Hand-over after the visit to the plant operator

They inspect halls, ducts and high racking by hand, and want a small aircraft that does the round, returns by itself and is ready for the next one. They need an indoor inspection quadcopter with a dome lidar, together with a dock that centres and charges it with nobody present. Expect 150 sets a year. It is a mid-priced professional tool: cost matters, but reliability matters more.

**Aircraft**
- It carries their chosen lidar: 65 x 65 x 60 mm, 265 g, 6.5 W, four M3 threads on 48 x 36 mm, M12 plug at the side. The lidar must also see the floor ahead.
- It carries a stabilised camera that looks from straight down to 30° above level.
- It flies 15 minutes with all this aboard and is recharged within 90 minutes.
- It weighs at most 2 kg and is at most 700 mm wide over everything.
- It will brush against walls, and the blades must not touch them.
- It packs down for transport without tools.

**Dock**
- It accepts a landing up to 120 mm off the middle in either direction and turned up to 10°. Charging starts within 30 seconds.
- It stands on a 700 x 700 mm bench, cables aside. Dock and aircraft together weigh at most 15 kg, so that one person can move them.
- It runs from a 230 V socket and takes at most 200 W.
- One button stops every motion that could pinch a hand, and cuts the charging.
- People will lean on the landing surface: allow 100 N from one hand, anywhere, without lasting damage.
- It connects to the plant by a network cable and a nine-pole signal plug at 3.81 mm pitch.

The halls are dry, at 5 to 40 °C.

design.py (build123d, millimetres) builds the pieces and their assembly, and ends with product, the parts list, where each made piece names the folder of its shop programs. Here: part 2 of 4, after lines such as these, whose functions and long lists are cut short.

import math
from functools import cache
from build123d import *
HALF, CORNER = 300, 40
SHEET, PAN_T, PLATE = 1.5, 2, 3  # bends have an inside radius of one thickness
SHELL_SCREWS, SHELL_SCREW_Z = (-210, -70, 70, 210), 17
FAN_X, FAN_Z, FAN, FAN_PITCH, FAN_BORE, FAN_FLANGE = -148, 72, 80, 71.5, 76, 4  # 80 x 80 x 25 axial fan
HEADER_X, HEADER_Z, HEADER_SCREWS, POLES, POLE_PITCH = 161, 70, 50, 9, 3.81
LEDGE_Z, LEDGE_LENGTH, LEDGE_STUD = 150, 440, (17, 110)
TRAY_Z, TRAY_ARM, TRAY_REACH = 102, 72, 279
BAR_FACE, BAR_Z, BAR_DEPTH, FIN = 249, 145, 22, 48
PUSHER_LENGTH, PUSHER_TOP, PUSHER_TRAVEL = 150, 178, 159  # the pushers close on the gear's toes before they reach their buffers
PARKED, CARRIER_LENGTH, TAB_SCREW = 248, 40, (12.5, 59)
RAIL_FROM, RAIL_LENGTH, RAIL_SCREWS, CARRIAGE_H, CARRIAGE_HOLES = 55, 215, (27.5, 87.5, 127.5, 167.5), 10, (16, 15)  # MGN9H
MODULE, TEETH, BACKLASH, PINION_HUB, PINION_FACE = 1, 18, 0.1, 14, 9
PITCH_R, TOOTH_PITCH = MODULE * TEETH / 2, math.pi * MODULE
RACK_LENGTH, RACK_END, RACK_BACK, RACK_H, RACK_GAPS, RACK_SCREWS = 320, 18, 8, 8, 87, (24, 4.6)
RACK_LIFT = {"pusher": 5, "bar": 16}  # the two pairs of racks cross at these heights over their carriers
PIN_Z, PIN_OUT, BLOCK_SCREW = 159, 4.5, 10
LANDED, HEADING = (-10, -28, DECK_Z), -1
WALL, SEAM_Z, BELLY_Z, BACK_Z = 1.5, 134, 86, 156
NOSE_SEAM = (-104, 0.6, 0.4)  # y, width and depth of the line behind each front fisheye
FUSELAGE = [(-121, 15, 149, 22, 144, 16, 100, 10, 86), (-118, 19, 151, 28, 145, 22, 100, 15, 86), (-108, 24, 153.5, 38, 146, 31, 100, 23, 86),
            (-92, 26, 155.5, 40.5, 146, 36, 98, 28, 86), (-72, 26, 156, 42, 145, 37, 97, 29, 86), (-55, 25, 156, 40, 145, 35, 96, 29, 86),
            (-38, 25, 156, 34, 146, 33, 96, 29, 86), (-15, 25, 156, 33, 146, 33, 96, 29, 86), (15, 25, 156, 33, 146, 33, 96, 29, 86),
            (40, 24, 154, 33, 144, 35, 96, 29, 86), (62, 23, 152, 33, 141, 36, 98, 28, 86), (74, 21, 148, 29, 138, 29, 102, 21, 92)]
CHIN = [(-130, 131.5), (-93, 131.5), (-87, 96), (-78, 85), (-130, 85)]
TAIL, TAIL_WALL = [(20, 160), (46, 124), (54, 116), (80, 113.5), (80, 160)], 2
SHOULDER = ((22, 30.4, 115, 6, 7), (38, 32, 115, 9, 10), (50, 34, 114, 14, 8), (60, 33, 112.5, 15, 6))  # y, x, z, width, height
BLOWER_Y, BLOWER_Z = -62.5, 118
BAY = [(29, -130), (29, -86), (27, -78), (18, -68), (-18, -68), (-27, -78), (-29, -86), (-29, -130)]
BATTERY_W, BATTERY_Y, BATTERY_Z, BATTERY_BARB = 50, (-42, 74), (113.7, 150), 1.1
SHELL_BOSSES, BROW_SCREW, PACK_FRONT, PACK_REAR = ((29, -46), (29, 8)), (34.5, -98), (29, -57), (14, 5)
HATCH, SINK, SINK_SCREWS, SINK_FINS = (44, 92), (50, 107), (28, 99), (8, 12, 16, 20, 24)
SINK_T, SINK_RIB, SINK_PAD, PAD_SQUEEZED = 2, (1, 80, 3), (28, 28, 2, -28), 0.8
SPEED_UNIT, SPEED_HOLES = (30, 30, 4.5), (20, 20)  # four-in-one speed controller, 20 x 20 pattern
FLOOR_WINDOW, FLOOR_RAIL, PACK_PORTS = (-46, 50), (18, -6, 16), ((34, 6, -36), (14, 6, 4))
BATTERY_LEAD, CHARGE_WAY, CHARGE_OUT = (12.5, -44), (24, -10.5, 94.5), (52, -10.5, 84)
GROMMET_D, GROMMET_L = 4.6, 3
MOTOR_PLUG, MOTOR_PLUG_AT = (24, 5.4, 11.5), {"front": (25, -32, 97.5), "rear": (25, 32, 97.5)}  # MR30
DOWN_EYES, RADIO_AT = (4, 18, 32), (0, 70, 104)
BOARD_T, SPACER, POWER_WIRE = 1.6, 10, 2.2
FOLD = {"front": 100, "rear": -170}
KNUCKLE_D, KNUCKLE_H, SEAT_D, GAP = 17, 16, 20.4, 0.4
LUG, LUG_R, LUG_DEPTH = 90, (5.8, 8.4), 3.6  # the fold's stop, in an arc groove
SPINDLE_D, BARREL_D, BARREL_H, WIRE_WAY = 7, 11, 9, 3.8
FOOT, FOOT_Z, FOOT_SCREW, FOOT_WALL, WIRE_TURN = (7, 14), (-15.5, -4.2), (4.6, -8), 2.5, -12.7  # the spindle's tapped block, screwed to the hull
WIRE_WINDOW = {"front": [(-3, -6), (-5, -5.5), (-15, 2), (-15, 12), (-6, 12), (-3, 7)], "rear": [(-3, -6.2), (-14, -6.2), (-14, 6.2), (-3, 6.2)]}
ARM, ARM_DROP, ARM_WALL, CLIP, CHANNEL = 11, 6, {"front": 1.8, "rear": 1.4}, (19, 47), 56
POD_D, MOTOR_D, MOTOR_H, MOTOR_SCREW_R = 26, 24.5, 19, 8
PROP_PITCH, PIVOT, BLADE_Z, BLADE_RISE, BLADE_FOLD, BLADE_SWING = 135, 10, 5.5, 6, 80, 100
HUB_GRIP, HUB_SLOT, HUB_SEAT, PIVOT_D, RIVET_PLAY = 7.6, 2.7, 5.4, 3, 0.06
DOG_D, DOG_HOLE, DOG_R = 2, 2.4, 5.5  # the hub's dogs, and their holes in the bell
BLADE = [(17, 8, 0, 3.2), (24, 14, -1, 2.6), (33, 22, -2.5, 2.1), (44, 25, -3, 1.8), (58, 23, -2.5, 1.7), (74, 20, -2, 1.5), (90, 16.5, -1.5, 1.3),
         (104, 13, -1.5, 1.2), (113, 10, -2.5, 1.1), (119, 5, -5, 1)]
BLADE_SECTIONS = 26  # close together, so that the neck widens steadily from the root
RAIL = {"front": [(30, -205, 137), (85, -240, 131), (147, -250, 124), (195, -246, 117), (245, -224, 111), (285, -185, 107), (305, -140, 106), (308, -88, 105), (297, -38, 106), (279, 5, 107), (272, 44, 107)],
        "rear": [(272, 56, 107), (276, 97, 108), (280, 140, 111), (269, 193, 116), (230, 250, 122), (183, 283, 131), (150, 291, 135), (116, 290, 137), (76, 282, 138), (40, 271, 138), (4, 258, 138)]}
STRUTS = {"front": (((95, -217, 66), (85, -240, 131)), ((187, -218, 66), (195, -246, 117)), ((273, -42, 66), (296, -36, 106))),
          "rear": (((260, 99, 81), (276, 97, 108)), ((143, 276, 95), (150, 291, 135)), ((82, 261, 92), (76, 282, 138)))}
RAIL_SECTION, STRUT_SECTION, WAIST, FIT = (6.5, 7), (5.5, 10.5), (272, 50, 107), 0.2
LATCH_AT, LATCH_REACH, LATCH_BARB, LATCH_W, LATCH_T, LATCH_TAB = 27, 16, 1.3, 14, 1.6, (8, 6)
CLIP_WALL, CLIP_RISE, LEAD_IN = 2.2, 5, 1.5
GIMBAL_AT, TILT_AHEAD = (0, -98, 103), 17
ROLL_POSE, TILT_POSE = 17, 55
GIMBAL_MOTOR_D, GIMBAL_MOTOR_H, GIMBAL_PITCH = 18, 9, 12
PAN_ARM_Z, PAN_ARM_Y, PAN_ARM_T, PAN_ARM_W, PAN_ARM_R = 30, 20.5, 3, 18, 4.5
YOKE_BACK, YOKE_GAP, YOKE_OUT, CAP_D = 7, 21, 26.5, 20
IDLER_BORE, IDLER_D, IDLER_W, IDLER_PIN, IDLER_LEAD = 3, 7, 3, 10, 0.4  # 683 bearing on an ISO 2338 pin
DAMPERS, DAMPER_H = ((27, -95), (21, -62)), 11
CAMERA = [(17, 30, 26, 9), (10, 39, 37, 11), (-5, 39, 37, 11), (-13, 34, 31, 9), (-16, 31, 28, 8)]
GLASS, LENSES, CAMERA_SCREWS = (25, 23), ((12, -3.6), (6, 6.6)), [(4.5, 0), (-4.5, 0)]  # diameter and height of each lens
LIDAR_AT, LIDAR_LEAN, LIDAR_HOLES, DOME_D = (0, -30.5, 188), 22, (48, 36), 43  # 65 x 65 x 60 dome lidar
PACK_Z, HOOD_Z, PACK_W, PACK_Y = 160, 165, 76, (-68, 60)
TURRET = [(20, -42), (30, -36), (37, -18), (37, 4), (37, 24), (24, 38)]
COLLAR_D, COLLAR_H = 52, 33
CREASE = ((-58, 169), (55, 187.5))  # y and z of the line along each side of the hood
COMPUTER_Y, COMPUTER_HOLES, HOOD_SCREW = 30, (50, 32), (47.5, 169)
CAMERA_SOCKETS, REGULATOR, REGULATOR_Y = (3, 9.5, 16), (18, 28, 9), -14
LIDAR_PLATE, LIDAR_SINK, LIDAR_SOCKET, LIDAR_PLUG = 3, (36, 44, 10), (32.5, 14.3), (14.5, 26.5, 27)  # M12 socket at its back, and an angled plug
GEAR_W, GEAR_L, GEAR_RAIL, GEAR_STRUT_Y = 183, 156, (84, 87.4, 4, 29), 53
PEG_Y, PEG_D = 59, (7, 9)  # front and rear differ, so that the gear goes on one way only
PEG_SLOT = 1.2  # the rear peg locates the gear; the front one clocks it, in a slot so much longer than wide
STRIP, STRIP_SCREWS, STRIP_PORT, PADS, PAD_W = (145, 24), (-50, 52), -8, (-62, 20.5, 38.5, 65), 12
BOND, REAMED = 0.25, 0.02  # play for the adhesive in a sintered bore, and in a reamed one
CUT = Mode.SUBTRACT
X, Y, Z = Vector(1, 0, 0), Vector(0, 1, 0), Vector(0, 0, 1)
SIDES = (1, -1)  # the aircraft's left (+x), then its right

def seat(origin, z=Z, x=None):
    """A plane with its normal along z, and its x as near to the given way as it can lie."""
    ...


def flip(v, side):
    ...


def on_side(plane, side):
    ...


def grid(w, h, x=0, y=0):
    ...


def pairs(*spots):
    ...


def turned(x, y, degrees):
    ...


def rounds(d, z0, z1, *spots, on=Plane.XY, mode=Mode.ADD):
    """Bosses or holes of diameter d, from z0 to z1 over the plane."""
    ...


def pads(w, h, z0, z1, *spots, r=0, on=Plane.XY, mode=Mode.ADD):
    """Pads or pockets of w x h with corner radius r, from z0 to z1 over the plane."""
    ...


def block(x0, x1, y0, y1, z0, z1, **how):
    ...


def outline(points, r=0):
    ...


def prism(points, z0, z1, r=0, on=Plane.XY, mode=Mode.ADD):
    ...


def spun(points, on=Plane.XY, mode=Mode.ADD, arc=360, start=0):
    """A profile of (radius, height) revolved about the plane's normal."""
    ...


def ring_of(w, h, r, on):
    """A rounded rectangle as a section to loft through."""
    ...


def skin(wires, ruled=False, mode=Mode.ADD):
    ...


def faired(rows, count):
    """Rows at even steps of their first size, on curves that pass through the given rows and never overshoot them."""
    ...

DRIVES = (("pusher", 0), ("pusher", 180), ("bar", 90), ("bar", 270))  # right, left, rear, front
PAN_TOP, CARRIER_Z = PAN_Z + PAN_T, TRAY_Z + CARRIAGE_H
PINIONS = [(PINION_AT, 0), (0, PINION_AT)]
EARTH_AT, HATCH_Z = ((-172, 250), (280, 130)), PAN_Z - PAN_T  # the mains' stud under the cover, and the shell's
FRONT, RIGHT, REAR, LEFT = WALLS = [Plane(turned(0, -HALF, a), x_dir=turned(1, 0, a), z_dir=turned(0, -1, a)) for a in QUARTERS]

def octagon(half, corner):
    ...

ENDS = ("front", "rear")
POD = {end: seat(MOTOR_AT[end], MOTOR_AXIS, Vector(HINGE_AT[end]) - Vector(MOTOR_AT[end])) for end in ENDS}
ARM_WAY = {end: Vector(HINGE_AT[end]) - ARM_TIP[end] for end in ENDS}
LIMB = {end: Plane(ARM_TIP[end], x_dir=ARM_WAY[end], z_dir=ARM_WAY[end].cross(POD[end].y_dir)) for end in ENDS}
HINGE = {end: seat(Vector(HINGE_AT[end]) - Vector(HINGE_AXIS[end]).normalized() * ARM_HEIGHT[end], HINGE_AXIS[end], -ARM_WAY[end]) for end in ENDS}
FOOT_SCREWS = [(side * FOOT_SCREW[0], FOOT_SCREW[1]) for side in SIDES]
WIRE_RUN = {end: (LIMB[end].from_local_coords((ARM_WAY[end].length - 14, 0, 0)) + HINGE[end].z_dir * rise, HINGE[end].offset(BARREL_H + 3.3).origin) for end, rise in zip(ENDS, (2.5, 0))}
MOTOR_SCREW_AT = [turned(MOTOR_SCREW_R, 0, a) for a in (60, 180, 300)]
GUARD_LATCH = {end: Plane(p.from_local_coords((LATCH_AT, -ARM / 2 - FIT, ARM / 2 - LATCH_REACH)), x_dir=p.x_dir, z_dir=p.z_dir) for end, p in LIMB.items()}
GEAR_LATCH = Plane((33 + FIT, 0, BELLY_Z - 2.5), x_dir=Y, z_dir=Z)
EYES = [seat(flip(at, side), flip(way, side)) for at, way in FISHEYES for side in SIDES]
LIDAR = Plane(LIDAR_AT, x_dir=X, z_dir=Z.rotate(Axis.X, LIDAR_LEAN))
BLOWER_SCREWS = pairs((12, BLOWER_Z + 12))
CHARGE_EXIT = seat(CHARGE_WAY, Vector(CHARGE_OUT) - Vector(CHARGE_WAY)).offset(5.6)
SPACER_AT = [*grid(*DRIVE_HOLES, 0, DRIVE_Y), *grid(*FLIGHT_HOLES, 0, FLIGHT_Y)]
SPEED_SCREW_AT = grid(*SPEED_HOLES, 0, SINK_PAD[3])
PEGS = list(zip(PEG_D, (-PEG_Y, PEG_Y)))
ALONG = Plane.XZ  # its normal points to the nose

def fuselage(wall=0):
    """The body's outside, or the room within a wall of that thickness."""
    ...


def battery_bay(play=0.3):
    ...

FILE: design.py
@cache
def make_hull():
    (front_d, front_y), (rear_d, rear_y) = PEGS
    with BuildPart() as room:
        block(-50, 50, BAY[3][1] + WALL, 70, 80, 140)
        prism([(y - WALL, z - WALL) for y, z in TAIL[:3]] + [(80, 112), (80, 160)], -50, 50, on=Plane.YZ, mode=CUT)
        pads(30, 40, 106, 140, *pairs((43, -55)), mode=CUT)  # the walls behind the folded front arms
        pads(30, 24, BATTERY_Z[0] - WALL, 140, *pairs((43, -24)), mode=CUT)
        block(-50, 50, BATTERY_Y[0] - 12, 80, BATTERY_Z[0] - WALL, BATTERY_Z[0], mode=CUT)  # the battery's floor
        add(fuselage(WALL), mode=Mode.INTERSECT)
    with BuildPart() as p:
        block(-60, 60, -110, 80, 80, SEAM_Z)
        prism(CHIN, -60, 60, on=Plane.YZ, mode=CUT)
        prism(TAIL, -60, 60, on=Plane.YZ, mode=CUT)
        prism(BAY, 80, 140, mode=CUT)
        for side in SIDES:  # what the front arms sweep as they fold
            folded = [turned(x, y, FOLD["front"]) for x, y in ((70, -70), (70, 8), (0, 8))]
            prism([(x, side * y) for x, y in ((0, 0), (0, -8), (70, -8), *folded)], -8, 30, on=on_side(HINGE["front"], side), mode=CUT)
        add(fuselage(), mode=Mode.INTERSECT)
        add(room.part, mode=CUT)
        with BuildPart():
            pads(8, 9, CHIN[0][1], SEAM_Z, *pairs(DAMPERS[0]), r=1)
            pads(9, 9, SEAM_Z - 7, SEAM_Z, *pairs((DAMPERS[1][0], DAMPERS[1][1] - 1)), r=1)
            for side in SIDES:
                spun([(0, 0), (SEAT_D / 2, 0), (SEAT_D / 2, -12), (9.3, -17), (0, -19)], on=on_side(HINGE["front"], side))
                spun([(0, 0), (SEAT_D / 2, 0), (11.5, -4), (11.5, -9.5), (9, -12), (0, -12)], on=on_side(HINGE["rear"], side))
                pads(10.6, 17.6, FOOT_Z[0] - 1.6, -9, r=1.5, on=on_side(HINGE["rear"], side))
                for x, y, z in MOTOR_PLUG_AT.values():  # a shelf for each motor's plug
                    block(side * (HATCH[0] / 2 + 0.3), side * 32.4, y - 12, y - 1, z - WALL, z)
                skin([ring_of(w, h, 2.4, seat((side * x, y, z), Y)) for y, x, z, w, h in SHOULDER], ruled=True)
            rounds(6.4, SEAM_Z - 12, SEAM_Z, *pairs(*SHELL_BOSSES))
            rounds(5.5, BELLY_Z + 1, BELLY_Z + 7, *grid(*SINK_SCREWS))
            pads(front_d + 3.4, front_d + 3.4 + PEG_SLOT, BELLY_Z + 1, BELLY_Z + 7, (0, front_y), r=front_d / 2 + WALL)
            rounds(rear_d + 3.4, BELLY_Z + 1, BELLY_Z + 7, (0, rear_y))
            rounds(5, -BLOWER_Y, -BAY[3][1] - 1, *BLOWER_SCREWS, on=ALONG)
            rounds(GROMMET_D + 3, 0, GROMMET_L, on=CHARGE_EXIT)
            block(-28.6, 28.6, BATTERY_Y[0] - 12, FLOOR_WINDOW[0], BATTERY_Z[0] - 5, BATTERY_Z[0] - 1)
        with BuildPart(mode=CUT):
            battery_bay()
            for end in ENDS:
                for side in SIDES:
                    hinge, sweep = on_side(HINGE[end], side), side * FOLD[end]
                    rounds(KNUCKLE_D + 1.4 + (end == "rear"), 0, 30, on=hinge)
                    outer, deep = LUG_R[1] + 0.4, -LUG_DEPTH - 0.4
                    spun([(2, 1), (2, deep), (outer, deep), (outer, 1)], on=hinge, start=180 - LUG / 2 + min(sweep, 0), arc=LUG + abs(sweep))
                    # the foot's pocket and the window behind it pass the motor's plug
                    block(-FOOT[0] / 2 - 0.3, FOOT[0] / 2, -FOOT[1] / 2 - FIT, FOOT[1] / 2 + FIT, FOOT_Z[0], 1, on=hinge)
                    prism([(x, side * y) for x, y in WIRE_WINDOW[end]], FOOT_Z[0] - 1, WIRE_TURN + 3, on=hinge)
                    across = Plane(hinge.location * Plane.YZ.location)
                    rounds(2.8, 0, 20, *FOOT_SCREWS, on=across)
                    rounds(5.4, FOOT[0] / 2 + FOOT_WALL, 20, *FOOT_SCREWS, on=across)
            pads(*HATCH, 80, BELLY_Z + 7, r=2)
            # The floor is open over the boards, so that fingers reach every plug from above; the battery rides on two rails and the floor's rear end.
            (y0, y1), (x, rail0, rail1), bay = FLOOR_WINDOW, FLOOR_RAIL, BATTERY_W / 2 + 0.3
            for half, start, stop in ((x, y0, y1), (bay, y0, rail0), (bay, rail1, y1)):
                block(-half, half, start, stop, BATTERY_Z[0] - 2, BATTERY_Z[0] + 1)
            for u, y, z in MOTOR_PLUG_AT.values():  # the motors' plugs lift off their shelves
                pads(MOTOR_PLUG[1] + 0.5, MOTOR_PLUG[0] + 1, z, BATTERY_Z[0] + 7, *pairs((u, y)))
            prism([(rail1 - 2, BATTERY_Z[0]), (rail1, BATTERY_Z[0] - 0.7), (rail1, BATTERY_Z[0])], -bay, bay, on=Plane.YZ)
            pads(bay - x, 6, BATTERY_Z[0] - 6, BATTERY_Z[0] + 1, *pairs(((bay + x) / 2, y0 - 1)))
            pads(LATCH_W + 1, 3.5, -40, 40, (0, GEAR_LATCH.origin.Z + LATCH_REACH + 1.75), on=Plane.YZ)
            for wall in ((25, 40), (-40, -25)):
                pads(3, 12, *wall, *[(y, 104) for y in (22, 27, 32)], r=1, on=Plane.YZ)  # air outlet
            pads(2, 16, -BAY[3][1] - 2, -BAY[3][1], *[(x, 118) for x in range(-8, 9, 4)], on=ALONG)  # air inlet
            rounds(GROMMET_D, -2, GROMMET_L + 2, on=CHARGE_EXIT)
            rounds(1.7, SEAM_Z - 8, SEAM_Z, *pairs(*SHELL_BOSSES))
            rounds(1.6, SEAM_Z - 6, SEAM_Z, *pairs(*DAMPERS))
            rounds(2.5, SEAM_Z - 3, SEAM_Z, *pairs(BROW_SCREW))
            rounds(1.7, BELLY_Z - 1, BELLY_Z + 6, *grid(*SINK_SCREWS))
            pads(front_d + 2 * FIT, front_d + 2 * FIT + PEG_SLOT, BELLY_Z - 1, BELLY_Z + 5.5, (0, front_y), r=front_d / 2)
            rounds(rear_d + 2 * FIT, BELLY_Z - 1, BELLY_Z + 5.5, (0, rear_y))
            rounds(1.7, -BLOWER_Y, -BAY[3][1], *BLOWER_SCREWS, on=ALONG)
            rounds(1.7, BATTERY_Z[0] - 6, BATTERY_Z[0], *pairs((6, BATTERY_Y[0] - 7)))
    return p.part


@cache
def make_top_shell():
    with BuildPart() as room:
        block(-50, 50, FUSELAGE[0][0] + WALL, 70, 130, 160)
        prism([(y - TAIL_WALL, z) for y, z in TAIL], -50, 50, on=Plane.YZ, mode=CUT)
        add(fuselage(WALL), mode=Mode.INTERSECT)
    with BuildPart() as p:
        block(-60, 60, -130, 80, SEAM_Z, 170)
        prism(TAIL, -60, 60, on=Plane.YZ, mode=CUT)
        add(fuselage(), mode=Mode.INTERSECT)
        add(room.part, mode=CUT)
        with BuildPart(mode=CUT):
            pads(30, NOSE_SEAM[1], SEAM_Z, BACK_Z, *pairs((39, NOSE_SEAM[0])))
            add(fuselage(NOSE_SEAM[2]), mode=CUT)
        with BuildPart():
            for eye, depth in zip(EYES, (8, 8, 5, 5)):
                spun([(0, 1), (7.2, 1), (8.2, -1), (8.2, -depth), (0, -depth)], on=eye)
            for spot, top in zip(SHELL_BOSSES, (149, 146.5)):
                rounds(6.4, SEAM_Z, top, *pairs(spot))
            rounds(6.4, SEAM_Z, SEAM_Z + 9, *pairs(BROW_SCREW))
            rounds(8, 150.5, BACK_Z + 1, *pairs(PACK_FRONT, PACK_REAR))
        with BuildPart(mode=CUT):
            battery_bay()
            for eye, depth in zip(EYES, (8, 8, 5, 5)):
                spun([(0, -depth - 1), (5.1, -depth - 1), (5.1, 1), (6.9, 1), (9, 6), (0, 6)], on=eye)
            rounds(2.5, SEAM_Z, SEAM_Z + 3, *pairs(*SHELL_BOSSES))
            rounds(4.5, SEAM_Z + 3, 160, *pairs(*SHELL_BOSSES))
            rounds(1.7, SEAM_Z, SEAM_Z + 7.8, *pairs(BROW_SCREW))
            rounds(3.5, BACK_Z - 3, BACK_Z + 1, *pairs(PACK_FRONT, PACK_REAR))
            rounds(2.7, 149, BACK_Z, *pairs(PACK_FRONT, PACK_REAR))
            pads(2, 4.5, 150, 160, *[(3.1 * i, -101) for i in range(-5, 6)])  # the grille on the nose
            for w, h, y in PACK_PORTS:  # the pack's lead and the cameras' leads pass with their plugs
                pads(w, h, 150, 160, (0, y), r=2)
    return p.part


@cache
def make_heat_sink():
    """The belly plate; z = 0 is its face on the hull."""
    with BuildPart() as p:
        pads(*SINK, -SINK_T, 0, r=3)
        pads(*SINK_RIB[:2], -SINK_T - SINK_RIB[2], -SINK_T, *pairs(*[(x, 0) for x in SINK_FINS]))
        pads(*SINK_PAD[:2], 0, SINK_PAD[2], (0, SINK_PAD[3]))
        rounds(2.5, -SINK_T, 0, *grid(*SINK_SCREWS), mode=CUT)
        rounds(2, -SINK_T, SINK_PAD[2], *SPACER_AT, *SPEED_SCREW_AT, mode=CUT)
        rounds(8, -SINK_T, 0, *[(0, y) for y in DOWN_EYES], mode=CUT)
    return p.part


@cache
def make_speed_controller():
    """Its transistors face down, on the thermal pad; four bushes set the pad's squeeze."""
    w, h, high = SPEED_UNIT
    with BuildPart() as p:
        pads(w, h, PAD_SQUEEZED, PAD_SQUEEZED + high, r=2)
        rounds(4, 0, PAD_SQUEEZED, *grid(*SPEED_HOLES))
        rounds(2.3, 0, 10, *grid(*SPEED_HOLES), mode=CUT)
        rounds(4.6, 3.5, 10, *grid(*SPEED_HOLES), mode=CUT)
    return p.part


@cache
def make_spacer():
    with BuildPart() as p:
        with BuildSketch():
            RegularPolygon(2, 6, major_radius=False)
        extrude(amount=SPACER)
        rounds(2, -3, 0)
        rounds(2, SPACER - 5, SPACER, mode=CUT)
    return p.part


@cache
def make_down_vision():
    with BuildPart() as p:
        pads(13, 40, 0, 4.5, (0, DOWN_EYES[1]), r=2)
        rounds(7.8, -2.5, 0, *[(0, y) for y in DOWN_EYES])
    return p.part


@cache
def make_fisheye(depth):
    with BuildPart() as p:
        spun([(0, -depth), (4.95, -depth), (4.95, 1), (6.6, 1), (6.3, 2), (4, 2), (4, 1.6), (0, 1.6)])
        with BuildSketch(Plane.XZ):
            with BuildLine():
                Polyline((0, 3.4), (0, 1.6), (3.8, 1.6))
                RadiusArc((3.8, 1.6), (0, 3.4), -5)
            make_face()
        revolve(axis=Axis.Z)
    return p.part


@cache
def make_battery():
    (y0, y1), (z0, z1), half = BATTERY_Y, BATTERY_Z, BATTERY_W / 2
    top, foot = (Vector(0, y - TAIL_WALL, z) for y, z in TAIL[:2])
    bulkhead = seat(0.45 * top + 0.55 * foot, top - foot)
    with BuildPart() as p:
        pads(BATTERY_W, z1 - z0, -y1, -y0, (0, (z0 + z1) / 2), r=5, on=ALONG)
        chamfer(p.edges().group_by(Axis.Y)[-1], 4)
        for side in SIDES:
            prism([(side * (half - 1), -6), (side * (half + BATTERY_BARB), -1.4), (side * (half + BATTERY_BARB), 0), (side * (half - 1), 0)], -1.5, 1.5, on=bulkhead)  # latch
            pads(3, 16, 126, 140, (side * half, 60), r=1)  # its button
        rounds(9, -y1 - 0.6, -y1, (0, 133), on=ALONG)
        pads(1, 12, z0 + 3, z0 + 11, *pairs((BATTERY_LEAD[0], y0)), mode=CUT)  # for the socket's blades
        pads(10, 8, z0 + 4, z0 + 8, (0, y0), mode=CUT)  # and for its four signal contacts
    return p.part


@cache
def make_battery_socket():
    with BuildPart() as p:
        block(-15, 15, -4, -0.4, 0, 12)
        block(-10, 10, -10, -4, 0, 2)
        block(-4.6, 4.6, -0.4, 3.4, 4.4, 7.6)  # thermistor, clock, data and their return
        rounds(2.5, 0, 2, *pairs((6, -7)), mode=CUT)
        for x, _ in pairs(BATTERY_LEAD):
            add(Pos(x, 0) * make_socket_blade(), mode=CUT)
    return p.part


@cache
def make_socket_blade():
    with BuildPart() as p:
        block(-0.5, 0.5, -3, 6, 3, 11)
        block(-1, 1, -3, -1, 0, 4)
    return p.part


@cache
def make_blower():
    with BuildPart() as p:
        pads(30, 30, 0, 7, r=3)
        rounds(20, 0, 1.5, mode=CUT)
        rounds(9, 0, 1.5)
        block(-15, -12, -11, 5, 1, 6, mode=CUT)  # outlet
        rounds(2.5, 0, 7, (12, 12), (12, -12), mode=CUT)
        rounds(4.6, 2, 7, (12, 12), (12, -12), mode=CUT)
    return p.part


@cache
def make_pad(w, h, high):
    with BuildPart() as p:
        pads(w, h, 0, high, r=1)
    return p.part


# ---- Arms ----
def in_pod(end, plane):
    return Plane(POD[end].location.inverse() * plane.location)


@cache
def make_arm(end, side):
    """Built on its motor seat: z is the motor's axis, x points to the hinge."""
    limb, hinge, length = in_pod(end, LIMB[end]), in_pod(end, HINGE[end]), ARM_WAY[end].length
    wall = ARM_WALL[end]
    rows = faired([(CHANNEL, ARM, ARM), (length - 25, 13.5, 13), (length - 3, 13.5, 12.6)], 6)
    across = lambda s: Plane(limb.from_local_coords((s, 0, 0)), x_dir=limb.y_dir, z_dir=limb.x_dir)
    with BuildPart() as p:
        spun([(0, 0), (POD_D / 2, 0), (POD_D / 2, -9), (11, -12.5), (0, -12.5)])
        pads(ARM, ARM, 6, CHANNEL, r=3.5, on=across(0))
        half = ARM / 2
        prism([(side * x, z) for side in SIDES for x, z in [(half - 1, -half), (half, 1 - half), (half, half)][::side]], *CLIP, on=across(0))  # the land under the guard's clip
        skin([ring_of(w, h, 3.5, across(s)) for s, w, h in rows])
        spun([(0, GAP), (KNUCKLE_D / 2, GAP), (KNUCKLE_D / 2, KNUCKLE_H - 1), (KNUCKLE_D / 2 - 1.4, KNUCKLE_H + GAP), (0, KNUCKLE_H + GAP)], on=hinge)
        spun([(LUG_R[0], GAP), (LUG_R[0], -LUG_DEPTH), (LUG_R[1], -LUG_DEPTH), (LUG_R[1], GAP)], on=hinge, start=180 - LUG / 2, arc=LUG)
        feet = ((3, -12, 14, 8.6), (8, -28, 11.5, 7.5), (13, -44, 9, 6)) if end == "front" else ((2, -12, 11, 8.6), (2, -16, 9, 7), (2, -19, 6, 5))
        skin([ring_of(w, h, 2.2, Plane((x, 0, z))) for x, z, w, h in feet])
        rounds(MOTOR_D + 1, 0, 10, mode=CUT)
        pads(7, 5, 8, 17, r=2, on=across(0), mode=CUT)  # low, under the motor's seat
        pads(ARM - 2 * wall, ARM - 2 * wall, 16, CHANNEL + 1, r=2.1, on=across(0), mode=CUT)
        skin([ring_of(w - 2 * wall - 0.2, h - 2 * wall - 0.2, 2, across(s)) for s, w, h in faired([rows[0], rows[3], (length - 11, *rows[-1][1:])], 4)], mode=CUT)
        block(-4.5, 10, -4, 4, -9, 0, r=2, mode=CUT)  # the wires' way to the motor
        rounds(BARREL_D + BOND, 0, GAP + BARREL_H, on=hinge, mode=CUT)
        rounds(8, 0, KNUCKLE_H - 1.4, on=hinge, mode=CUT)
        inlet, mouth = (POD[end].to_local_coords(v) for v in WIRE_RUN[end])
        rounds(4.4, 0, (inlet - mouth).length, on=seat(mouth, inlet - mouth), mode=CUT)
        rounds(2.3, -14, 0, *MOTOR_SCREW_AT, mode=CUT)
        rounds(4.2, -14, -5.5, *MOTOR_SCREW_AT, mode=CUT)
        if side < 0:
            mirror(about=Plane.XZ, mode=Mode.REPLACE)
    return p.part


@cache
def make_spindle():
    """The wires come down its bore and leave by a slot in the back of its foot."""
    with BuildPart() as p:
        pads(*FOOT, *FOOT_Z)
        chamfer(p.edges().group_by(Axis.Z)[0], 0.5)
        spun([(0, FOOT_Z[1]), (SPINDLE_D / 2 - 0.2, FOOT_Z[1]), (SPINDLE_D / 2 - 0.2, 0), (SPINDLE_D / 2, 0), (SPINDLE_D / 2, BARREL_H - 0.6), (0, BARREL_H - 0.6)])
        rounds(8, 5, 7)
        spun([(0, FOOT_Z[0]), (WIRE_WAY / 2, FOOT_Z[0]), (WIRE_WAY / 2, BARREL_H - 1.6), (WIRE_WAY / 2 + 0.8, BARREL_H - 0.6), (0, BARREL_H - 0.6)], mode=CUT)
        block(-FOOT[0], 0, -WIRE_WAY / 2, WIRE_WAY / 2, FOOT_Z[0], FOOT_Z[1] - 2, mode=CUT)
        rounds(2.5, -FOOT[0], FOOT[0], *FOOT_SCREWS, on=Plane.YZ, mode=CUT)
    return p.part


@cache
def make_barrel():
    bore = SPINDLE_D / 2 + 0.03
    with BuildPart() as p:
        spun([(bore, GAP), (BARREL_D / 2, GAP), (BARREL_D / 2, GAP + BARREL_H), (bore, GAP + BARREL_H), (bore, 7), (4.1, 7), (4.1, 4.95), (bore, 4.95)])
    return p.part


@cache
def make_stator():
    with BuildPart() as p:
        spun([(2.05, 0), (10.5, 0), (MOTOR_D / 2, 1.5), (MOTOR_D / 2, 3.2), (4.5, 3.2), (4.5, 15.4), (2.05, 15.4)])
        for a in range(0, 180, 30):
            pads(20, 2.3, 4.5, 14.5, on=Plane.XY.rotated((0, 0, a)))
        rounds(4.1, 0, 16, mode=CUT)
        rounds(2, 0, 3.2, *MOTOR_SCREW_AT, mode=CUT)
    return p.part


@cache
def make_bell():
    r = MOTOR_D / 2
    with BuildPart() as p:
        spun([(0, 0.5), (2, 0.5), (2, 15.5), (10.4, 15.5), (10.4, 3.6), (r, 3.6), (r, 17), (r - 2, MOTOR_H), (2.5, MOTOR_H), (2.5, MOTOR_H + 2), (0, MOTOR_H + 2)])
        rounds(3.6, 15, MOTOR_H, *[turned(8.2, 0, a) for a in (0, 45, 135, 180, 225, 315)], mode=CUT)
        rounds(DOG_HOLE, MOTOR_H - 2.5, MOTOR_H, (0, DOG_R), (0, -DOG_R), mode=CUT)
        rounds(3, MOTOR_H - 3.3, MOTOR_H + 2, mode=CUT)
    return p.part


@cache
def make_hub():
    """The bell's spigot centres it, and two dogs carry the torque."""
    with BuildPart() as p:
        spun([(0, 0), (7.5, 0), (7.5, 1.8), (5.5, 2.4), (0, 2.4)])
        pads(2 * PIVOT + 9, 9, BLADE_Z - HUB_GRIP / 2, BLADE_Z + HUB_GRIP / 2, r=4.4)
        fillet(p.edges().group_by(Axis.Z)[-1], 0.7)
        pads(12, 12, BLADE_Z - HUB_SLOT / 2, BLADE_Z + HUB_SLOT / 2, *pairs((PIVOT + 1, 0)), mode=CUT)
        rounds(DOG_D, -2, 0, (0, DOG_R), (0, -DOG_R))
        rounds(5.2, 0, 2.2, mode=CUT)
        rounds(3.3, 0, 10, mode=CUT)
        rounds(5.9, HUB_SEAT, 10, mode=CUT)
        rounds(PIVOT_D, 0, 10, *pairs((PIVOT, 0)), mode=CUT)
    return p.part


def blade_stations(hand):
    """For each station: its x from the pivot, and the trailing edge, leading edge and crown of the camber line as (y, z), with the thickness."""
    for r, chord, offset, thick in faired(BLADE, BLADE_SECTIONS):
        twist = math.atan(PROP_PITCH / (2 * math.pi * r)) * min((r - BLADE[0][0]) / 20, 1)
        camber = 0.03 * chord * (r > BLADE[0][0])
        rise = BLADE_RISE * ((r - BLADE[0][0]) / (BLADE[-1][0] - BLADE[0][0])) ** 2  # the tips curve upward
        spot = lambda u, up: (hand * (offset + u * chord * math.cos(twist)), u * chord * math.sin(twist) + rise + up)
        yield r - PIVOT, spot(-0.5, 0), spot(0.5, 0), spot(0, camber), thick


@cache
def make_blade(hand):
    """Built about its pivot, reaching along x."""
    wires, neck = [], BLADE[0][0] - PIVOT
    for x, tail, lead, crown, thick in blade_stations(hand):
        land = max(0.45, thick - 1.7)  # blunt edges that fill in the mould, and full ones at the root
        at = lambda spot, up: Vector(x, spot[0], spot[1] + up)
        wires.append(Wire([Edge.make_spline([at(tail, land), at(crown, thick / 2), at(lead, land)]), Edge.make_line(at(lead, land), at(lead, -land)),
                           Edge.make_spline([at(lead, -land), at(crown, -thick / 2), at(tail, -land)]), Edge.make_line(at(tail, -land), at(tail, land))]))
    with BuildPart() as p:
        skin(wires)
        rounds(8.6, -1.15, 1.15)
        # the tongue thickens once it is clear of the hub's slot
        prism([(0, -1.15), (neck - 2, -1.15), (neck, -1.65), (neck, 1.65), (neck - 2, 1.15), (0, 1.15)], -4.05, 4.05, on=ALONG)
        rounds(PIVOT_D + 0.1, -2, 2, mode=CUT)
    return p.part


# ---- Guards ----
def strand(points, section, count, sideways=None):
    """A rounded bar along a smooth line; it stands upright, or lies with its width along sideways."""
    path = Edge.make_spline([Vector(p) for p in points])
    spots = [(path.position_at(i / (count - 1)), path.tangent_at(i / (count - 1))) for i in range(count)]
    skin([ring_of(*section, 1.8, seat(at, way, sideways or Z.cross(way))) for at, way in spots])


@cache
def make_guard(end, side):
    """A rail on three struts from a cup, which takes the motor pod from below; a channel clips on the arm."""
    pod, limb, half = POD[end], LIMB[end], ARM / 2 + FIT
    vent = -pod.x_dir
    with BuildPart() as p:
        spun([(0, -1), (16, -1), (16, -10.5), (12.8, -15.8), (0, -15.8)], on=pod)
        side_view, wide, keel = Plane(limb.location * Plane.XZ.location), half + CLIP_WALL, ARM / 2 - LATCH_REACH - 2.6
        prism([(8, 1), (8, -9), (CLIP[0] - 3, keel), (CLIP[0], keel), (CLIP[1], -8), (CHANNEL, -7.5), (CHANNEL, -2), (CLIP[1], 1)], -wide, wide, on=side_view)
        prism([(CLIP[0] - 2, -7), (CLIP[0] - 2, keel), (LATCH_AT + LATCH_W / 2, keel), (CLIP[1], -7)], -half, half, on=side_view)
        block(CLIP[0] + 6, CLIP[1], -wide, wide, 0, ARM / 2 + CLIP_RISE, on=limb)
        strand(RAIL[end], RAIL_SECTION, 31 if end == "front" else 40)
        for knee, top in STRUTS[end]:
            knee, top, root = Vector(knee), Vector(top), pod.offset(-7).origin
            out, up = (knee - root).normalized(), (top - knee).normalized()
            normal = out.cross(up)
            deep = STRUT_SECTION[1]
            stops = [(root + out * 10, out, deep + 1), (knee - out * 15, out, deep), (knee - out * 7.7 + up * 0.9, out * 3 + up, deep), (knee + (up - out) * 3.7, out + up, deep),
                     (knee + up * 7.7 - out * 0.9, out + up * 3, deep - 0.5), (knee + up * 15, up, deep - 1.5), (top - up * 10, up, 6.6), (top - up * 5, up, 5.4), (top - up * 0.5, up, 4.4)]
            widths = [STRUT_SECTION[0]] * 7 + [8.5, 17]
            skin([ring_of(w, h, 1.6, seat(at, way, normal)) for (at, way, h), w in zip(stops, widths)], ruled=True)
        # the halves lap at the waist
        x, y, z = WAIST
        lower = end == "front"
        block(x - 4, x + 4, y - 12 if lower else y - 5, y + 5 if lower else y + 12, z - 4, z + 4.5, r=1.5)
        block(x - 6, x + 6, y - 5.1, y + 5.1, *((z - 1, z + 6) if lower else (z - 6, z - 1)), mode=CUT)
        rounds(2.5 if lower else 1.7, z - 5, z + 5, (x, y), mode=CUT)
        if lower:
            rounds(4.6, z - 5, z - 3, (x, y), mode=CUT)
        with BuildPart(mode=CUT):
            spun([(0, 5), (POD_D / 2 + FIT, 5), (POD_D / 2 + FIT, -9.1), (11.2, -12.7), (8.5, -12.7), (8.5, -20), (0, -20)], on=pod)
            mouth = ARM / 2 + CLIP_RISE  # the walls stand above the latch's ramp, and lead the arm in
            prism([(s * y, z) for s in SIDES for y, z in [(half, -ARM / 2), (half, mouth - LEAD_IN), (half + LEAD_IN, mouth), (half + LEAD_IN, 20)][::s]], 0, CHANNEL + 4,
                  on=Plane(limb.location * Plane.YZ.location))
            block(0, 18.5 if end == "front" else 9, -4.8, 4.8, -30, 0, on=pod)  # for the arm's foot
            latch = GUARD_LATCH[end]
            block(-LATCH_W / 2 - 0.3, LATCH_W / 2 + 0.3, -5, 0, -4, 30, on=latch)
            pads(1.6, 6, 12, 17, *[(x, -6) for x in (-3.2, 0, 3.2)], r=0.7, on=Plane(pod.origin, x_dir=pod.z_dir.cross(vent), z_dir=vent))  # the motor's vents
            rounds(1.7, -6, 0, on=seat(latch.origin, -latch.y_dir))
        if side < 0:
            mirror(about=Plane.YZ, mode=Mode.REPLACE)
    return p.part


@cache
def make_latch(tab=False):
    """A leaf with a barb toward +y, screwed on at its origin; the slot sets the barb against its edge. It opens with 8 N at its head, or 5 N on a finger tab."""
    top, (out, up) = LATCH_REACH, LATCH_TAB
    head = [(1.2 - out, top + 3 + up), (-out, top + 2 + up), (-LATCH_T, top + 2.4)] if tab else [(-LATCH_T, top + 3)]
    with BuildPart() as p:
        prism([(0, -2.6), (0, top), (LATCH_BARB, top), (LATCH_BARB, top + 0.5), (0, top + 3), *head, (-LATCH_T, -2.6)], -LATCH_W / 2, LATCH_W / 2, on=Plane.YZ)
        pads(2.4, 3, 0, 2, r=1.15, on=Plane.XZ, mode=CUT)
    return p.part


# ---- Landing gear ----
@cache
def make_gear():
    inner, outer, low, high = GEAR_RAIL
    with BuildPart() as p:
        pads(2 * GEAR_LATCH.origin.X, 2 * PEG_Y + max(PEG_D) + 2, BELLY_Z - 5.5, BELLY_Z, r=6)
        pads(SINK[0] + 2, SINK[1] + 1, 70, BELLY_Z, r=3, mode=CUT)
        for d, y in PEGS:
            spun([(0, 0), (d / 2, 0), (d / 2, 4.2), (d / 2 - 0.8, 5), (0, 5)], on=Plane((0, y, BELLY_Z)))
        for side in SIDES:
            block(side * inner, side * outer, -GEAR_L / 2 + 2, GEAR_L / 2 - 2, low, high)
            for end in SIDES:
                knee = [(27, BELLY_Z - 5), (27, BELLY_Z - 0.5), (35, BELLY_Z - 0.5), (outer, high + 2), (outer, high - 4), (inner - 3, high - 2), (31, BELLY_Z - 7)]
                prism([(side * x, z) for x, z in knee], end * GEAR_STRUT_Y - 4, end * GEAR_STRUT_Y + 4, on=ALONG)
                block(side * (inner - 4), side * outer, end * (GEAR_L / 2 - 14), end * GEAR_L / 2, 0, high, r=1.5)
                block(side * inner, side * GEAR_W / 2, end * (STRIP[0] / 2 + 0.3), end * GEAR_L / 2, 0, high, r=1.5)
                block(side * inner, side * GEAR_W / 2, end * (GEAR_L / 2 - 14), end * GEAR_L / 2, 0, low + 0.2, r=1.5)  # the toe that a pusher meets
        for end in SIDES:
            block(-inner, inner, end * (GEAR_L / 2 - 11), end * (GEAR_L / 2 - 6.5), 18, 26)
        pads(4, 11, -inner, -outer, *[(y, 17) for y in (-19, -7, 21)], r=1.5, on=Plane.YZ, mode=CUT)
        pads(30, 15, inner, outer, (STRIP_PORT, 16.5), r=2, on=Plane.YZ, mode=CUT)  # room for the contact strip's plug
        rounds(5.5, inner - 2.5, inner, *[(y, (low + high) / 2) for y in STRIP_SCREWS], on=Plane.YZ)
        rounds(1.7, inner - 3, outer, *[(y, (low + high) / 2) for y in STRIP_SCREWS], on=Plane.YZ, mode=CUT)
        for side in SIDES:
            rounds(1.7, -6, 0, on=seat(flip(GEAR_LATCH.origin, side), side * X), mode=CUT)
    return p.part


@cache
def make_strip():
    """The board whose back carries the four gold pads."""
    with BuildPart() as p:
        pads(*STRIP, 0, BOARD_T, r=2)
        rounds(2.4, 0, BOARD_T, *[(y, 0) for y in STRIP_SCREWS], mode=CUT)
    return p.part


# ---- Gimbal: x across, y aft, from the point where the pan and roll axes meet ----
PAN = Pos(GIMBAL_AT)
ROLL = PAN * Rot(Y=ROLL_POSE)
TILT = ROLL * Pos(0, -TILT_AHEAD, 0) * Rot(X=TILT_POSE)
GIMBAL_SCREWS = pairs((GIMBAL_PITCH / 2, 0))
BASE_Z = SEAM_Z + DAMPER_H
IDLER_TIP = YOKE_GAP + IDLER_W - IDLER_PIN


def led_in(d, floor, mouth):
    """The profile of a bore with a chamfer at its mouth."""
    return [(0, floor), (d / 2, floor), (d / 2, mouth - IDLER_LEAD), (d / 2 + IDLER_LEAD, mouth), (0, mouth)]


@cache
def make_gimbal_stator():
    """z = 0 is its mounting face."""
    with BuildPart() as p:
        spun([(1.6, 0), (GIMBAL_MOTOR_D / 2, 0), (GIMBAL_MOTOR_D / 2, 3), (7, 3), (7, 5.6), (2.55, 5.6), (2.55, 1.5), (1.6, 1.5)])
        rounds(2, 0, 4, *GIMBAL_SCREWS, mode=CUT)
    return p.part


@cache
def make_gimbal_rotor():
    r = GIMBAL_MOTOR_D / 2
    with BuildPart() as p:
        spun([(1.6, 1.6), (2.5, 1.6), (2.5, 5.7), (7.3, 5.7), (7.3, 3.3), (r, 3.3), (r, GIMBAL_MOTOR_H), (1.6, GIMBAL_MOTOR_H)])
        rounds(2, 5.7, GIMBAL_MOTOR_H, *GIMBAL_SCREWS, mode=CUT)
    return p.part


@cache
def make_damper():
    with BuildPart() as p:
        spun([(0, -4), (1, -4), (1, 0), (3, 0), (3, 1.5), (3.8, 4), (3.8, 7), (3, 9.5), (3, DAMPER_H), (1, DAMPER_H), (1, DAMPER_H - 4), (0, DAMPER_H - 4)])
    return p.part


@cache
def make_gimbal_base():
    (x0, y0), (x1, y1) = DAMPERS
    y = GIMBAL_AT[1]
    with BuildPart() as p:
        prism([(side * u, v) for side in SIDES for u, v in [(9, y - 9), (x0 + 4, y0 - 3.5), (x0 + 4, y0 + 4), (x1 + 4, y1 + 4)][::side]], 0, 2, r=2.5)
        pads(26, 16, 0, 2, (0, -75), r=4, mode=CUT)
        rounds(2.4, 0, 2, *pairs(*DAMPERS, (GIMBAL_PITCH / 2, y)), mode=CUT)
        rounds(4, 0, 2, (0, y), mode=CUT)
    return p.part


PAN_ARM = [(-9, PAN_ARM_Z), (PAN_ARM_Y, PAN_ARM_Z), (PAN_ARM_Y, -9), (PAN_ARM_Y + PAN_ARM_T, -9), (PAN_ARM_Y + PAN_ARM_T, PAN_ARM_Z + PAN_ARM_T), (-9, PAN_ARM_Z + PAN_ARM_T)]

@cache
def make_pan_arm():
    with BuildPart() as p:
        prism(PAN_ARM, -PAN_ARM_W / 2, PAN_ARM_W / 2, on=Plane.YZ)
        corners = p.edges().filter_by(Axis.X)
        fillet([e for e in corners if e.center().Y > PAN_ARM_Y - 1 and e.center().Z > PAN_ARM_Z - 1], PAN_ARM_R)
        for on in (Plane.XY.offset(PAN_ARM_Z), seat((0, PAN_ARM_Y, 0), Y)):
            rounds(2.4, 0, PAN_ARM_T, *GIMBAL_SCREWS, on=on, mode=CUT)
            rounds(4, 0, PAN_ARM_T, on=on, mode=CUT)
    return p.part


@cache
def make_yoke():
    back = PAN_ARM_Y - GIMBAL_MOTOR_H
    with BuildPart() as p:
        prism([(side * x, y) for side in SIDES for x, y in [(YOKE_OUT - 1.5, -TILT_AHEAD), (YOKE_OUT - 1.5, 3), (YOKE_GAP - 5, back)][::side]], -7, 7, r=3)
        prism([(side * x, y) for side in SIDES for x, y in [(YOKE_GAP, -40), (YOKE_GAP, 1), (YOKE_GAP - 7, YOKE_BACK)][::side]], -8, 8, mode=CUT)
        rounds(GIMBAL_MOTOR_D, YOKE_BACK, back, on=seat((0, 0, 0), Y))
        for side in SIDES:
            spun([(0, YOKE_GAP), (CAP_D / 2 + 1, YOKE_GAP), (CAP_D / 2 + 1, YOKE_OUT - 2), (CAP_D / 2, YOKE_OUT), (CAP_D / 2 - 1.4, YOKE_OUT),
                  (CAP_D / 2 - 1.4, YOKE_GAP + 3), (0, YOKE_GAP + 3)], on=seat((0, -TILT_AHEAD, 0), side * X))
            rounds(CAP_D - 2.8, YOKE_GAP + 3, 40, on=seat((0, -TILT_AHEAD, 0), side * X), mode=CUT)
        motor, hub = seat((0, -TILT_AHEAD, 0), X), seat((0, 0, 0), Y)
        rounds(2.3, YOKE_GAP, 40, *GIMBAL_SCREWS, on=motor, mode=CUT)
        rounds(3.4, YOKE_GAP, 40, on=motor, mode=CUT)
        spun(led_in(IDLER_D + REAMED, YOKE_GAP, YOKE_GAP + IDLER_W), on=seat(motor.origin, -X), mode=CUT)  # seat of the 683 bearing
        rounds(2.3, 0, 20, *GIMBAL_SCREWS, on=hub, mode=CUT)
        rounds(4.3, 0, back - 2.5, *GIMBAL_SCREWS, on=hub, mode=CUT)
        rounds(3.4, 0, 20, on=hub, mode=CUT)
        # the cable's groove: along the inside of the back, and through to the tilt motor's cap
        prism([(0, YOKE_BACK + 1.8), (YOKE_GAP - 6.2, YOKE_BACK + 1.8), (YOKE_GAP + 1.8, 1.8), (YOKE_GAP + 1.8, -6), (YOKE_GAP - 2, -6), (0, 0)], 1.8, 5, mode=CUT)
        prism([(YOKE_GAP + x, y) for x, y in ((0, 0), (1.8, 0), (3.2, -7), (4.7, -10), (4.7, -12), (3, -12), (0, -5))], 1.8, 5, mode=CUT)
    return p.part


@cache
def make_yoke_cap():
    with BuildPart() as p:
        spun([(0, 0), (7.5, 0), (7.5, -1.2), (CAP_D / 2 - 1.5, -1.2), (CAP_D / 2 - 1.5, 0), (CAP_D / 2, 0), (CAP_D / 2 - 0.8, 1.1), (0, 1.3)])
    return p.part


def camera_sections(rows, wall=0):
    return [ring_of(w - 2 * wall, h - 2 * wall, r - wall, seat((0, y, 0), Y)) for y, w, h, r in rows]


@cache
def make_camera_case():
    """Built about the tilt axis, looking to -y."""
    rows, side = CAMERA[:-1], CAMERA[1][1] / 2
    floor = YOKE_GAP - GIMBAL_MOTOR_H
    with BuildPart() as p:
        skin(camera_sections(rows), ruled=True)
        skin(camera_sections([(rows[0][0] - 2, *rows[0][1:]), *rows[1:]], 2), ruled=True, mode=CUT)
        rounds(GIMBAL_MOTOR_D + 3.4, floor - 2.5, side - 1, on=Plane.YZ)
        rounds(GIMBAL_MOTOR_D + 0.8, floor, side + 1, on=Plane.YZ, mode=CUT)
        rounds(8, 1 - side, WALL - IDLER_TIP, on=Plane.YZ)
        with BuildPart(mode=CUT):
            spun(led_in(IDLER_BORE + BOND, IDLER_TIP, side), on=seat((0, 0, 0), -X))  # the idler pin stops on its floor, and lines up while the adhesive sets
            rounds(3.4, 0, side, on=Plane.YZ)
            rounds(2.3, 0, side, *GIMBAL_SCREWS, on=Plane.YZ)
            rounds(3, -side - 1, 0, *GIMBAL_SCREWS, on=Plane.YZ)  # for the driver
            rounds(2.3, -20, -10, *CAMERA_SCREWS, on=ALONG)
            for x in range(-8, 9, 2):  # cooling ribs on the top
                prism([(12, 16.3), (9.7, 17.8), (-4, 17.8), (-4, 20), (12, 20)], x - 0.45, x + 0.45, on=Plane.YZ)
    return p.part


@cache
def make_bezel():
    (y0, w, h, r), (y1, *_) = CAMERA[-2:]
    with BuildPart() as p:
        skin(camera_sections(CAMERA[-2:]), ruled=True)
        pads(w - 4.3, h - 4.3, -y0 - 2, -y0, r=r - 2, on=ALONG)
        pads(w - 7, h - 7, -y0 - 2, -y0 + 1, r=r - 3.4, on=ALONG, mode=CUT)
        pads(GLASS[0] + BOND, GLASS[1] + BOND, -y1 - 1, -y1, r=5, on=ALONG, mode=CUT)
        for d, z in LENSES:
            rounds(d + 0.6, 0, 30, (0, z), on=ALONG, mode=CUT)
    return p.part


@cache
def make_camera_glass():
    with BuildPart() as p:
        pads(*GLASS, 0, 1, r=5)
    return p.part


@cache
def make_camera_module():
    back = CAMERA[0][0] - 2
    with BuildPart() as p:
        pads(15, 21, -back, 4, r=3, on=ALONG)
        for d, z in LENSES:
            rounds(d, 4, -CAMERA[-1][0] - 1.5, (0, z), on=ALONG)
        rounds(2, -back, 4 - back, *CAMERA_SCREWS, on=ALONG, mode=CUT)
    return p.part


# ---- Pack ----
def pack_plan(inset=0):
    (y0, y1), x = PACK_Y, PACK_W / 2 - inset
    return [(side * u, v) for side in SIDES for u, v in [(24 - 0.3 * inset, y0 + inset), (x, y0 + 8 + 0.6 * inset), (x, y1 - 5 - 0.4 * inset), (x - 5 + 0.6 * inset, y1 - inset)][::side]]


def hood_body(wall):
    """The hood's outside, or its room: a faceted turret round the lidar, on a box whose roof rises behind it."""
    mode, low = (CUT, HOOD_Z - 1) if wall else (Mode.ADD, HOOD_Z)
    with BuildPart() as box:
        prism(pack_plan(wall), low, 210)
        prism([(-80, low), (-80, 168 - wall), (-2, 199.5 - wall), (50, 203 - wall), (70, 191 - wall), (70, low)], -50, 50, on=Plane.YZ, mode=Mode.INTERSECT)
    add(box.part, mode=mode)
    foot = [(side * (x - wall * x / math.hypot(x, y)), y - wall * y / math.hypot(x, y)) for side in SIDES for x, y in TURRET[::side]]
    r = COLLAR_D / 2 + 0.6 - wall
    neck = [turned(r, 0, a) for a in range(-75, 285, 30)]
    level = lambda points, w: LIDAR.offset(w) * outline(points).outer_wire()
    skin([level(foot, -2.5 - wall), level(foot, 0.5), level(neck, COLLAR_H - 3 - wall)], ruled=True, mode=mode)
    roof = [(196 - 2 * wall, 37, -12, 55), (201 - wall / 2, 37, -12, 55), (224 - wall / 2, 17, -17, 29), (234 - wall, 10, -17, 19)]
    skin([ring_of(2 * (x - 1.2 * wall), y1 - y0 - 2.4 * wall, 5 - wall, Plane((0, (y0 + y1) / 2, z))) for z, x, y0, y1 in roof], ruled=True, mode=mode)


@cache
def make_hood():
    r = COLLAR_D / 2
    with BuildPart() as p:
        hood_body(0)
        spun([(0, COLLAR_H - 4), (r + 0.8, COLLAR_H - 4), (r + 0.8, COLLAR_H - 1.5), (r - 1, COLLAR_H), (0, COLLAR_H)], on=LIDAR)
        hood_body(WALL)
        for side in SIDES:
            prism([(side * x, y) for x, y in ((24.5, -67.5), (37.7, -60), (37.7, -52.5), (27, -52.5), (24.5, -55))], HOOD_Z, 176)
        with BuildPart(mode=CUT):
            rounds(DOME_D + 1.2, 10, 60, on=LIDAR)
            rounds(2.8, HOOD_Z, 180, *pairs(PACK_FRONT))
            rounds(5.4, BACK_Z + 17, 215, *pairs(PACK_FRONT))
            rounds(2.5, -40, 40, HOOD_SCREW, on=Plane.YZ)
            for z, w in ((178, 22), (186, 18), (194, 14), (202, 11)):  # the front's four slots
                pads(w, 3.4, 60, 75, (0, z), on=ALONG)
            pads(3, 8, 33, 40, *[(y, 178 + 0.36 * (y + 50)) for y in range(-44, -8, 7)], r=1, on=Plane.YZ)
            pads(3, 8, -40, -33, *[(y, 178 + 0.36 * (y + 50)) for y in range(-44, -8, 7)], r=1, on=Plane.YZ)
            pads(28, 7, 33, 40, (30, 173), r=2, on=Plane.YZ)  # the computer's ports
            for side in SIDES:
                start, end = (Vector(side * PACK_W / 2, *spot) for spot in CREASE)
                prism([(-0.5, 0), (0.5, 1.6), (0.5, -0.6)], -4, (end - start).length + 4, on=seat(start, end - start, side * X) if side > 0 else seat(end, start - end, side * X))
                facet = lambda a: Plane(LIDAR.location * Rot(Z=a) * Plane.YZ.location)
                block(-1.8, 1.8, 3, 25, 24, 48, r=1, on=facet(-90 + side * 31))
                for y, top in ((-9, 12), (-1, 23), (7, 24), (15, 22)):
                    block(side * y - 1.2, side * y + 1.2, 4, top, 22, 45, r=1, on=facet(90 - side * 90))
                for i in range(7):  # the roof's louvres
                    foot, head = Vector(side * 33, 7 + 6 * i, 205), Vector(side * 20, 2 + 3.7 * i, 220)
                    for start, stop in ((0, 8), (10.5, 16), (18.5, 23))[:3 if i < 4 else 2]:
                        block(start, stop, -1, 1, -4, 3, r=0.9, on=seat(foot, (side * 0.75, 0, 0.66), head - foot))
    return p.part


@cache
def make_pack_tray():
    """The pack's floor; four leaning posts make the lidar's wedge."""
    with BuildPart() as p:
        prism(pack_plan(), PACK_Z, HOOD_Z)
        prism(pack_plan(WALL), PACK_Z + WALL, HOOD_Z, mode=CUT)
        with BuildPart(mode=Mode.PRIVATE) as posts:
            rounds(8.6, -45, -LIDAR_PLATE, *grid(*LIDAR_HOLES), on=LIDAR)
            split(bisect_by=Plane.XY.offset(PACK_Z + 0.5))
        add(posts.part)
        rounds(9, BACK_Z + 1, HOOD_Z, *pairs(PACK_FRONT))
        rounds(8, BACK_Z + 1, PACK_Z + WALL + 0.5, *pairs(PACK_REAR))
        rounds(5.5, PACK_Z + 1, HOOD_Z + 2, *grid(*COMPUTER_HOLES, 0, COMPUTER_Y))
        pads(5, 6, PACK_Z + 1, HOOD_SCREW[1] + 3, *pairs((PACK_W / 2 - WALL - 2.6, HOOD_SCREW[0])))
        rounds(3.4, -50, 0, *grid(*LIDAR_HOLES), on=LIDAR, mode=CUT)
        rounds(6, -60, -LIDAR_PLATE - 4, *grid(*LIDAR_HOLES), on=LIDAR, mode=CUT)
        rounds(2.8, BACK_Z, HOOD_Z, *pairs(PACK_FRONT, PACK_REAR), mode=CUT)
        rounds(1.7, PACK_Z + 1, HOOD_Z + 2, *grid(*COMPUTER_HOLES, 0, COMPUTER_Y), mode=CUT)
        rounds(1.7, -40, 40, HOOD_SCREW, on=Plane.YZ, mode=CUT)
        for w, h, y in PACK_PORTS:
            pads(w, h, PACK_Z, HOOD_Z, (0, y), r=2, mode=CUT)
        pads(30, 3, PACK_Z, HOOD_Z, *[(0, y) for y in range(18, 50, 7)], r=1, mode=CUT)
    return p.part


@cache
def make_lidar_plate():
    with BuildPart() as p:
        prism(octagon(31, 14), -LIDAR_PLATE, 0)
        rounds(3.4, -LIDAR_PLATE, 0, *grid(*LIDAR_HOLES), mode=CUT)
    return p.part


@cache
def make_lidar_sink():
    """With the plate it gives the lidar 12,000 mm2, in the draught from the hood's front slots to the computer's fan."""
    w, length, high = LIDAR_SINK
    with BuildPart() as p:
        pads(w, length, -1.5, 0)
        pads(0.8, length, -high, -1.5, *[((w - 0.8) * (i / 11 - 0.5), 0) for i in range(12)])
    return p.part


@cache
def make_lidar_plug():
    """Screwed on the socket along z; its lead leaves toward +y."""
    d, length, tail = LIDAR_PLUG
    with BuildPart() as p:
        spun([(0, 0), (d / 2, 0), (d / 2, length - 2), (d / 2 - 2, length), (0, length)])
        spun([(0, 0), (5.5, 0), (5.5, tail - 10), (4, tail), (0, tail)], on=seat((0, 0, length - 7.5), Y))
        rounds(12, 0, 8.5, mode=CUT)
    return p.part


@cache
def make_lidar():
    with BuildPart() as p:
        prism(octagon(32.5, 15), 0, 4)
        spun([(0, 4), (26, 4), (22, 27), (0, 27)])
        for a in range(0, 360, 20):
            prism([(20, 4), (29.5, 4), (23, 26), (20, 26)], -0.6, 0.6, on=Plane.XZ.rotated((0, 0, a)))
        back = seat((0, 0, LIDAR_SOCKET[1]), Y)
        rounds(15, 20, LIDAR_SOCKET[0], on=back)
        rounds(12, LIDAR_SOCKET[0], LIDAR_SOCKET[0] + 8, on=back)  # M12 x 1
        rounds(3, 0, 4, *grid(*LIDAR_HOLES), mode=CUT)
    return p.part


@cache
def make_dome():
    r = DOME_D / 2
    with BuildPart() as p:
        with BuildSketch(Plane.XZ):
            with BuildLine():
                Polyline((0, 60), (0, 27), (r, 27), (r, 60 - r))
                RadiusArc((r, 60 - r), (0, 60), -r)
            make_face()
        revolve(axis=Axis.Z)
    return p.part


@cache
def make_computer():
    with BuildPart() as p:
        pads(58, 40, 0, 1.6, r=2)
        pads(42, 38, 1.6, 10)
        pads(1.2, 38, 10, 19, *[(4 * i, 0) for i in range(-5, 6)])
        block(21, 35, -11, 11, 1.6, 8.5)
        block(-28, -22, -8, 4, 1.6, 6)  # the lidar's Ethernet socket
        pads(5.5, 1.8, 18, 19, *pairs(*[(x, 3.3) for x in CAMERA_SOCKETS]), on=ALONG, mode=CUT)
        pads(8.4, 3, 31, 35, (-5.5, 5.5), (5.5, 5.5), r=1.2, on=Plane.YZ, mode=CUT)
        rounds(2.5, 0, 2, *grid(*COMPUTER_HOLES), mode=CUT)
    return p.part


# ---- Where every copy lies ----
def at(x, y, z, way=Z, along=None):
    return seat((x, y, z), way, along).location


def over(z, spots, way=Z, base=Location()):
    return [base * at(x, y, z, way) for x, y in spots]


def on_wall(wall, spots, out=0, way=Z):
    return over(out, spots, way, wall.location)


DOWN = -Z
AIR = Pos(LANDED) * Rot(Z=HEADING)
CARRIERS = [Rot(Z=a) * Pos(PARKED, 0, CARRIER_Z) for _, a in DRIVES]
BARS = [Rot(Z=a) * Pos(BAR_FACE, 0, BAR_Z) for _, a in DRIVES]
BLOCKS = [bar * Pos(0, 0, PIN_Z - BAR_Z) for bar in BARS[:2]]
RACK_HOLES = [(side * RACK_SCREWS[0] / 2, PITCH_R + RACK_SCREWS[1]) for side in SIDES]
TAB_HOLES = [(TAB_SCREW[0], side * TAB_SCREW[1]) for side in SIDES]
SHAFTS = [Pos(x, y, TRAY_Z - PLATE) * Rot(Z=a) for (x, y), a in zip(PINIONS, (90, 180))]
PINION_PLACES = [shaft * Pos(0, 0, PLATE + CARRIAGE_H + RACK_LIFT[kind] - PINION_HUB - 0.5) for shaft, kind in zip(SHAFTS, ("pusher", "bar"))]
LEDGES = [Rot(Z=a) * Pos(0, HALF - SHEET, LEDGE_Z) for a in (90, 270)]
LEDGE_STUDS = [ledge * Pos(-LEDGE_STUD[1], SHEET - LEDGE_STUD[0], -SHEET) for ledge in LEDGES]
EARTHS = [*over(PAN_TOP, EARTH_AT), LEDGE_STUDS[1] * Pos(0, 0, SHEET)]
LOOP_FAST = PARKED - PUSHER_TRAVEL / 2 - 12
FAN_AT, FAN_HOLES = FRONT.location * Pos(FAN_X, FAN_Z), grid(FAN_PITCH, FAN_PITCH, FAN_X, FAN_Z)
HEADER_HOLES = [(HEADER_X + side * HEADER_SCREWS / 2, HEADER_Z) for side in SIDES]
SKIRT_HOLES = [(x, SHELL_SCREW_Z) for x in SHELL_SCREWS]
CORNERS = [(end, side) for end in ENDS for side in SIDES]
PODS = [AIR * on_side(POD[end], side).location for end, side in CORNERS]
HINGES = [AIR * on_side(HINGE[end], side).location for end, side in CORNERS]
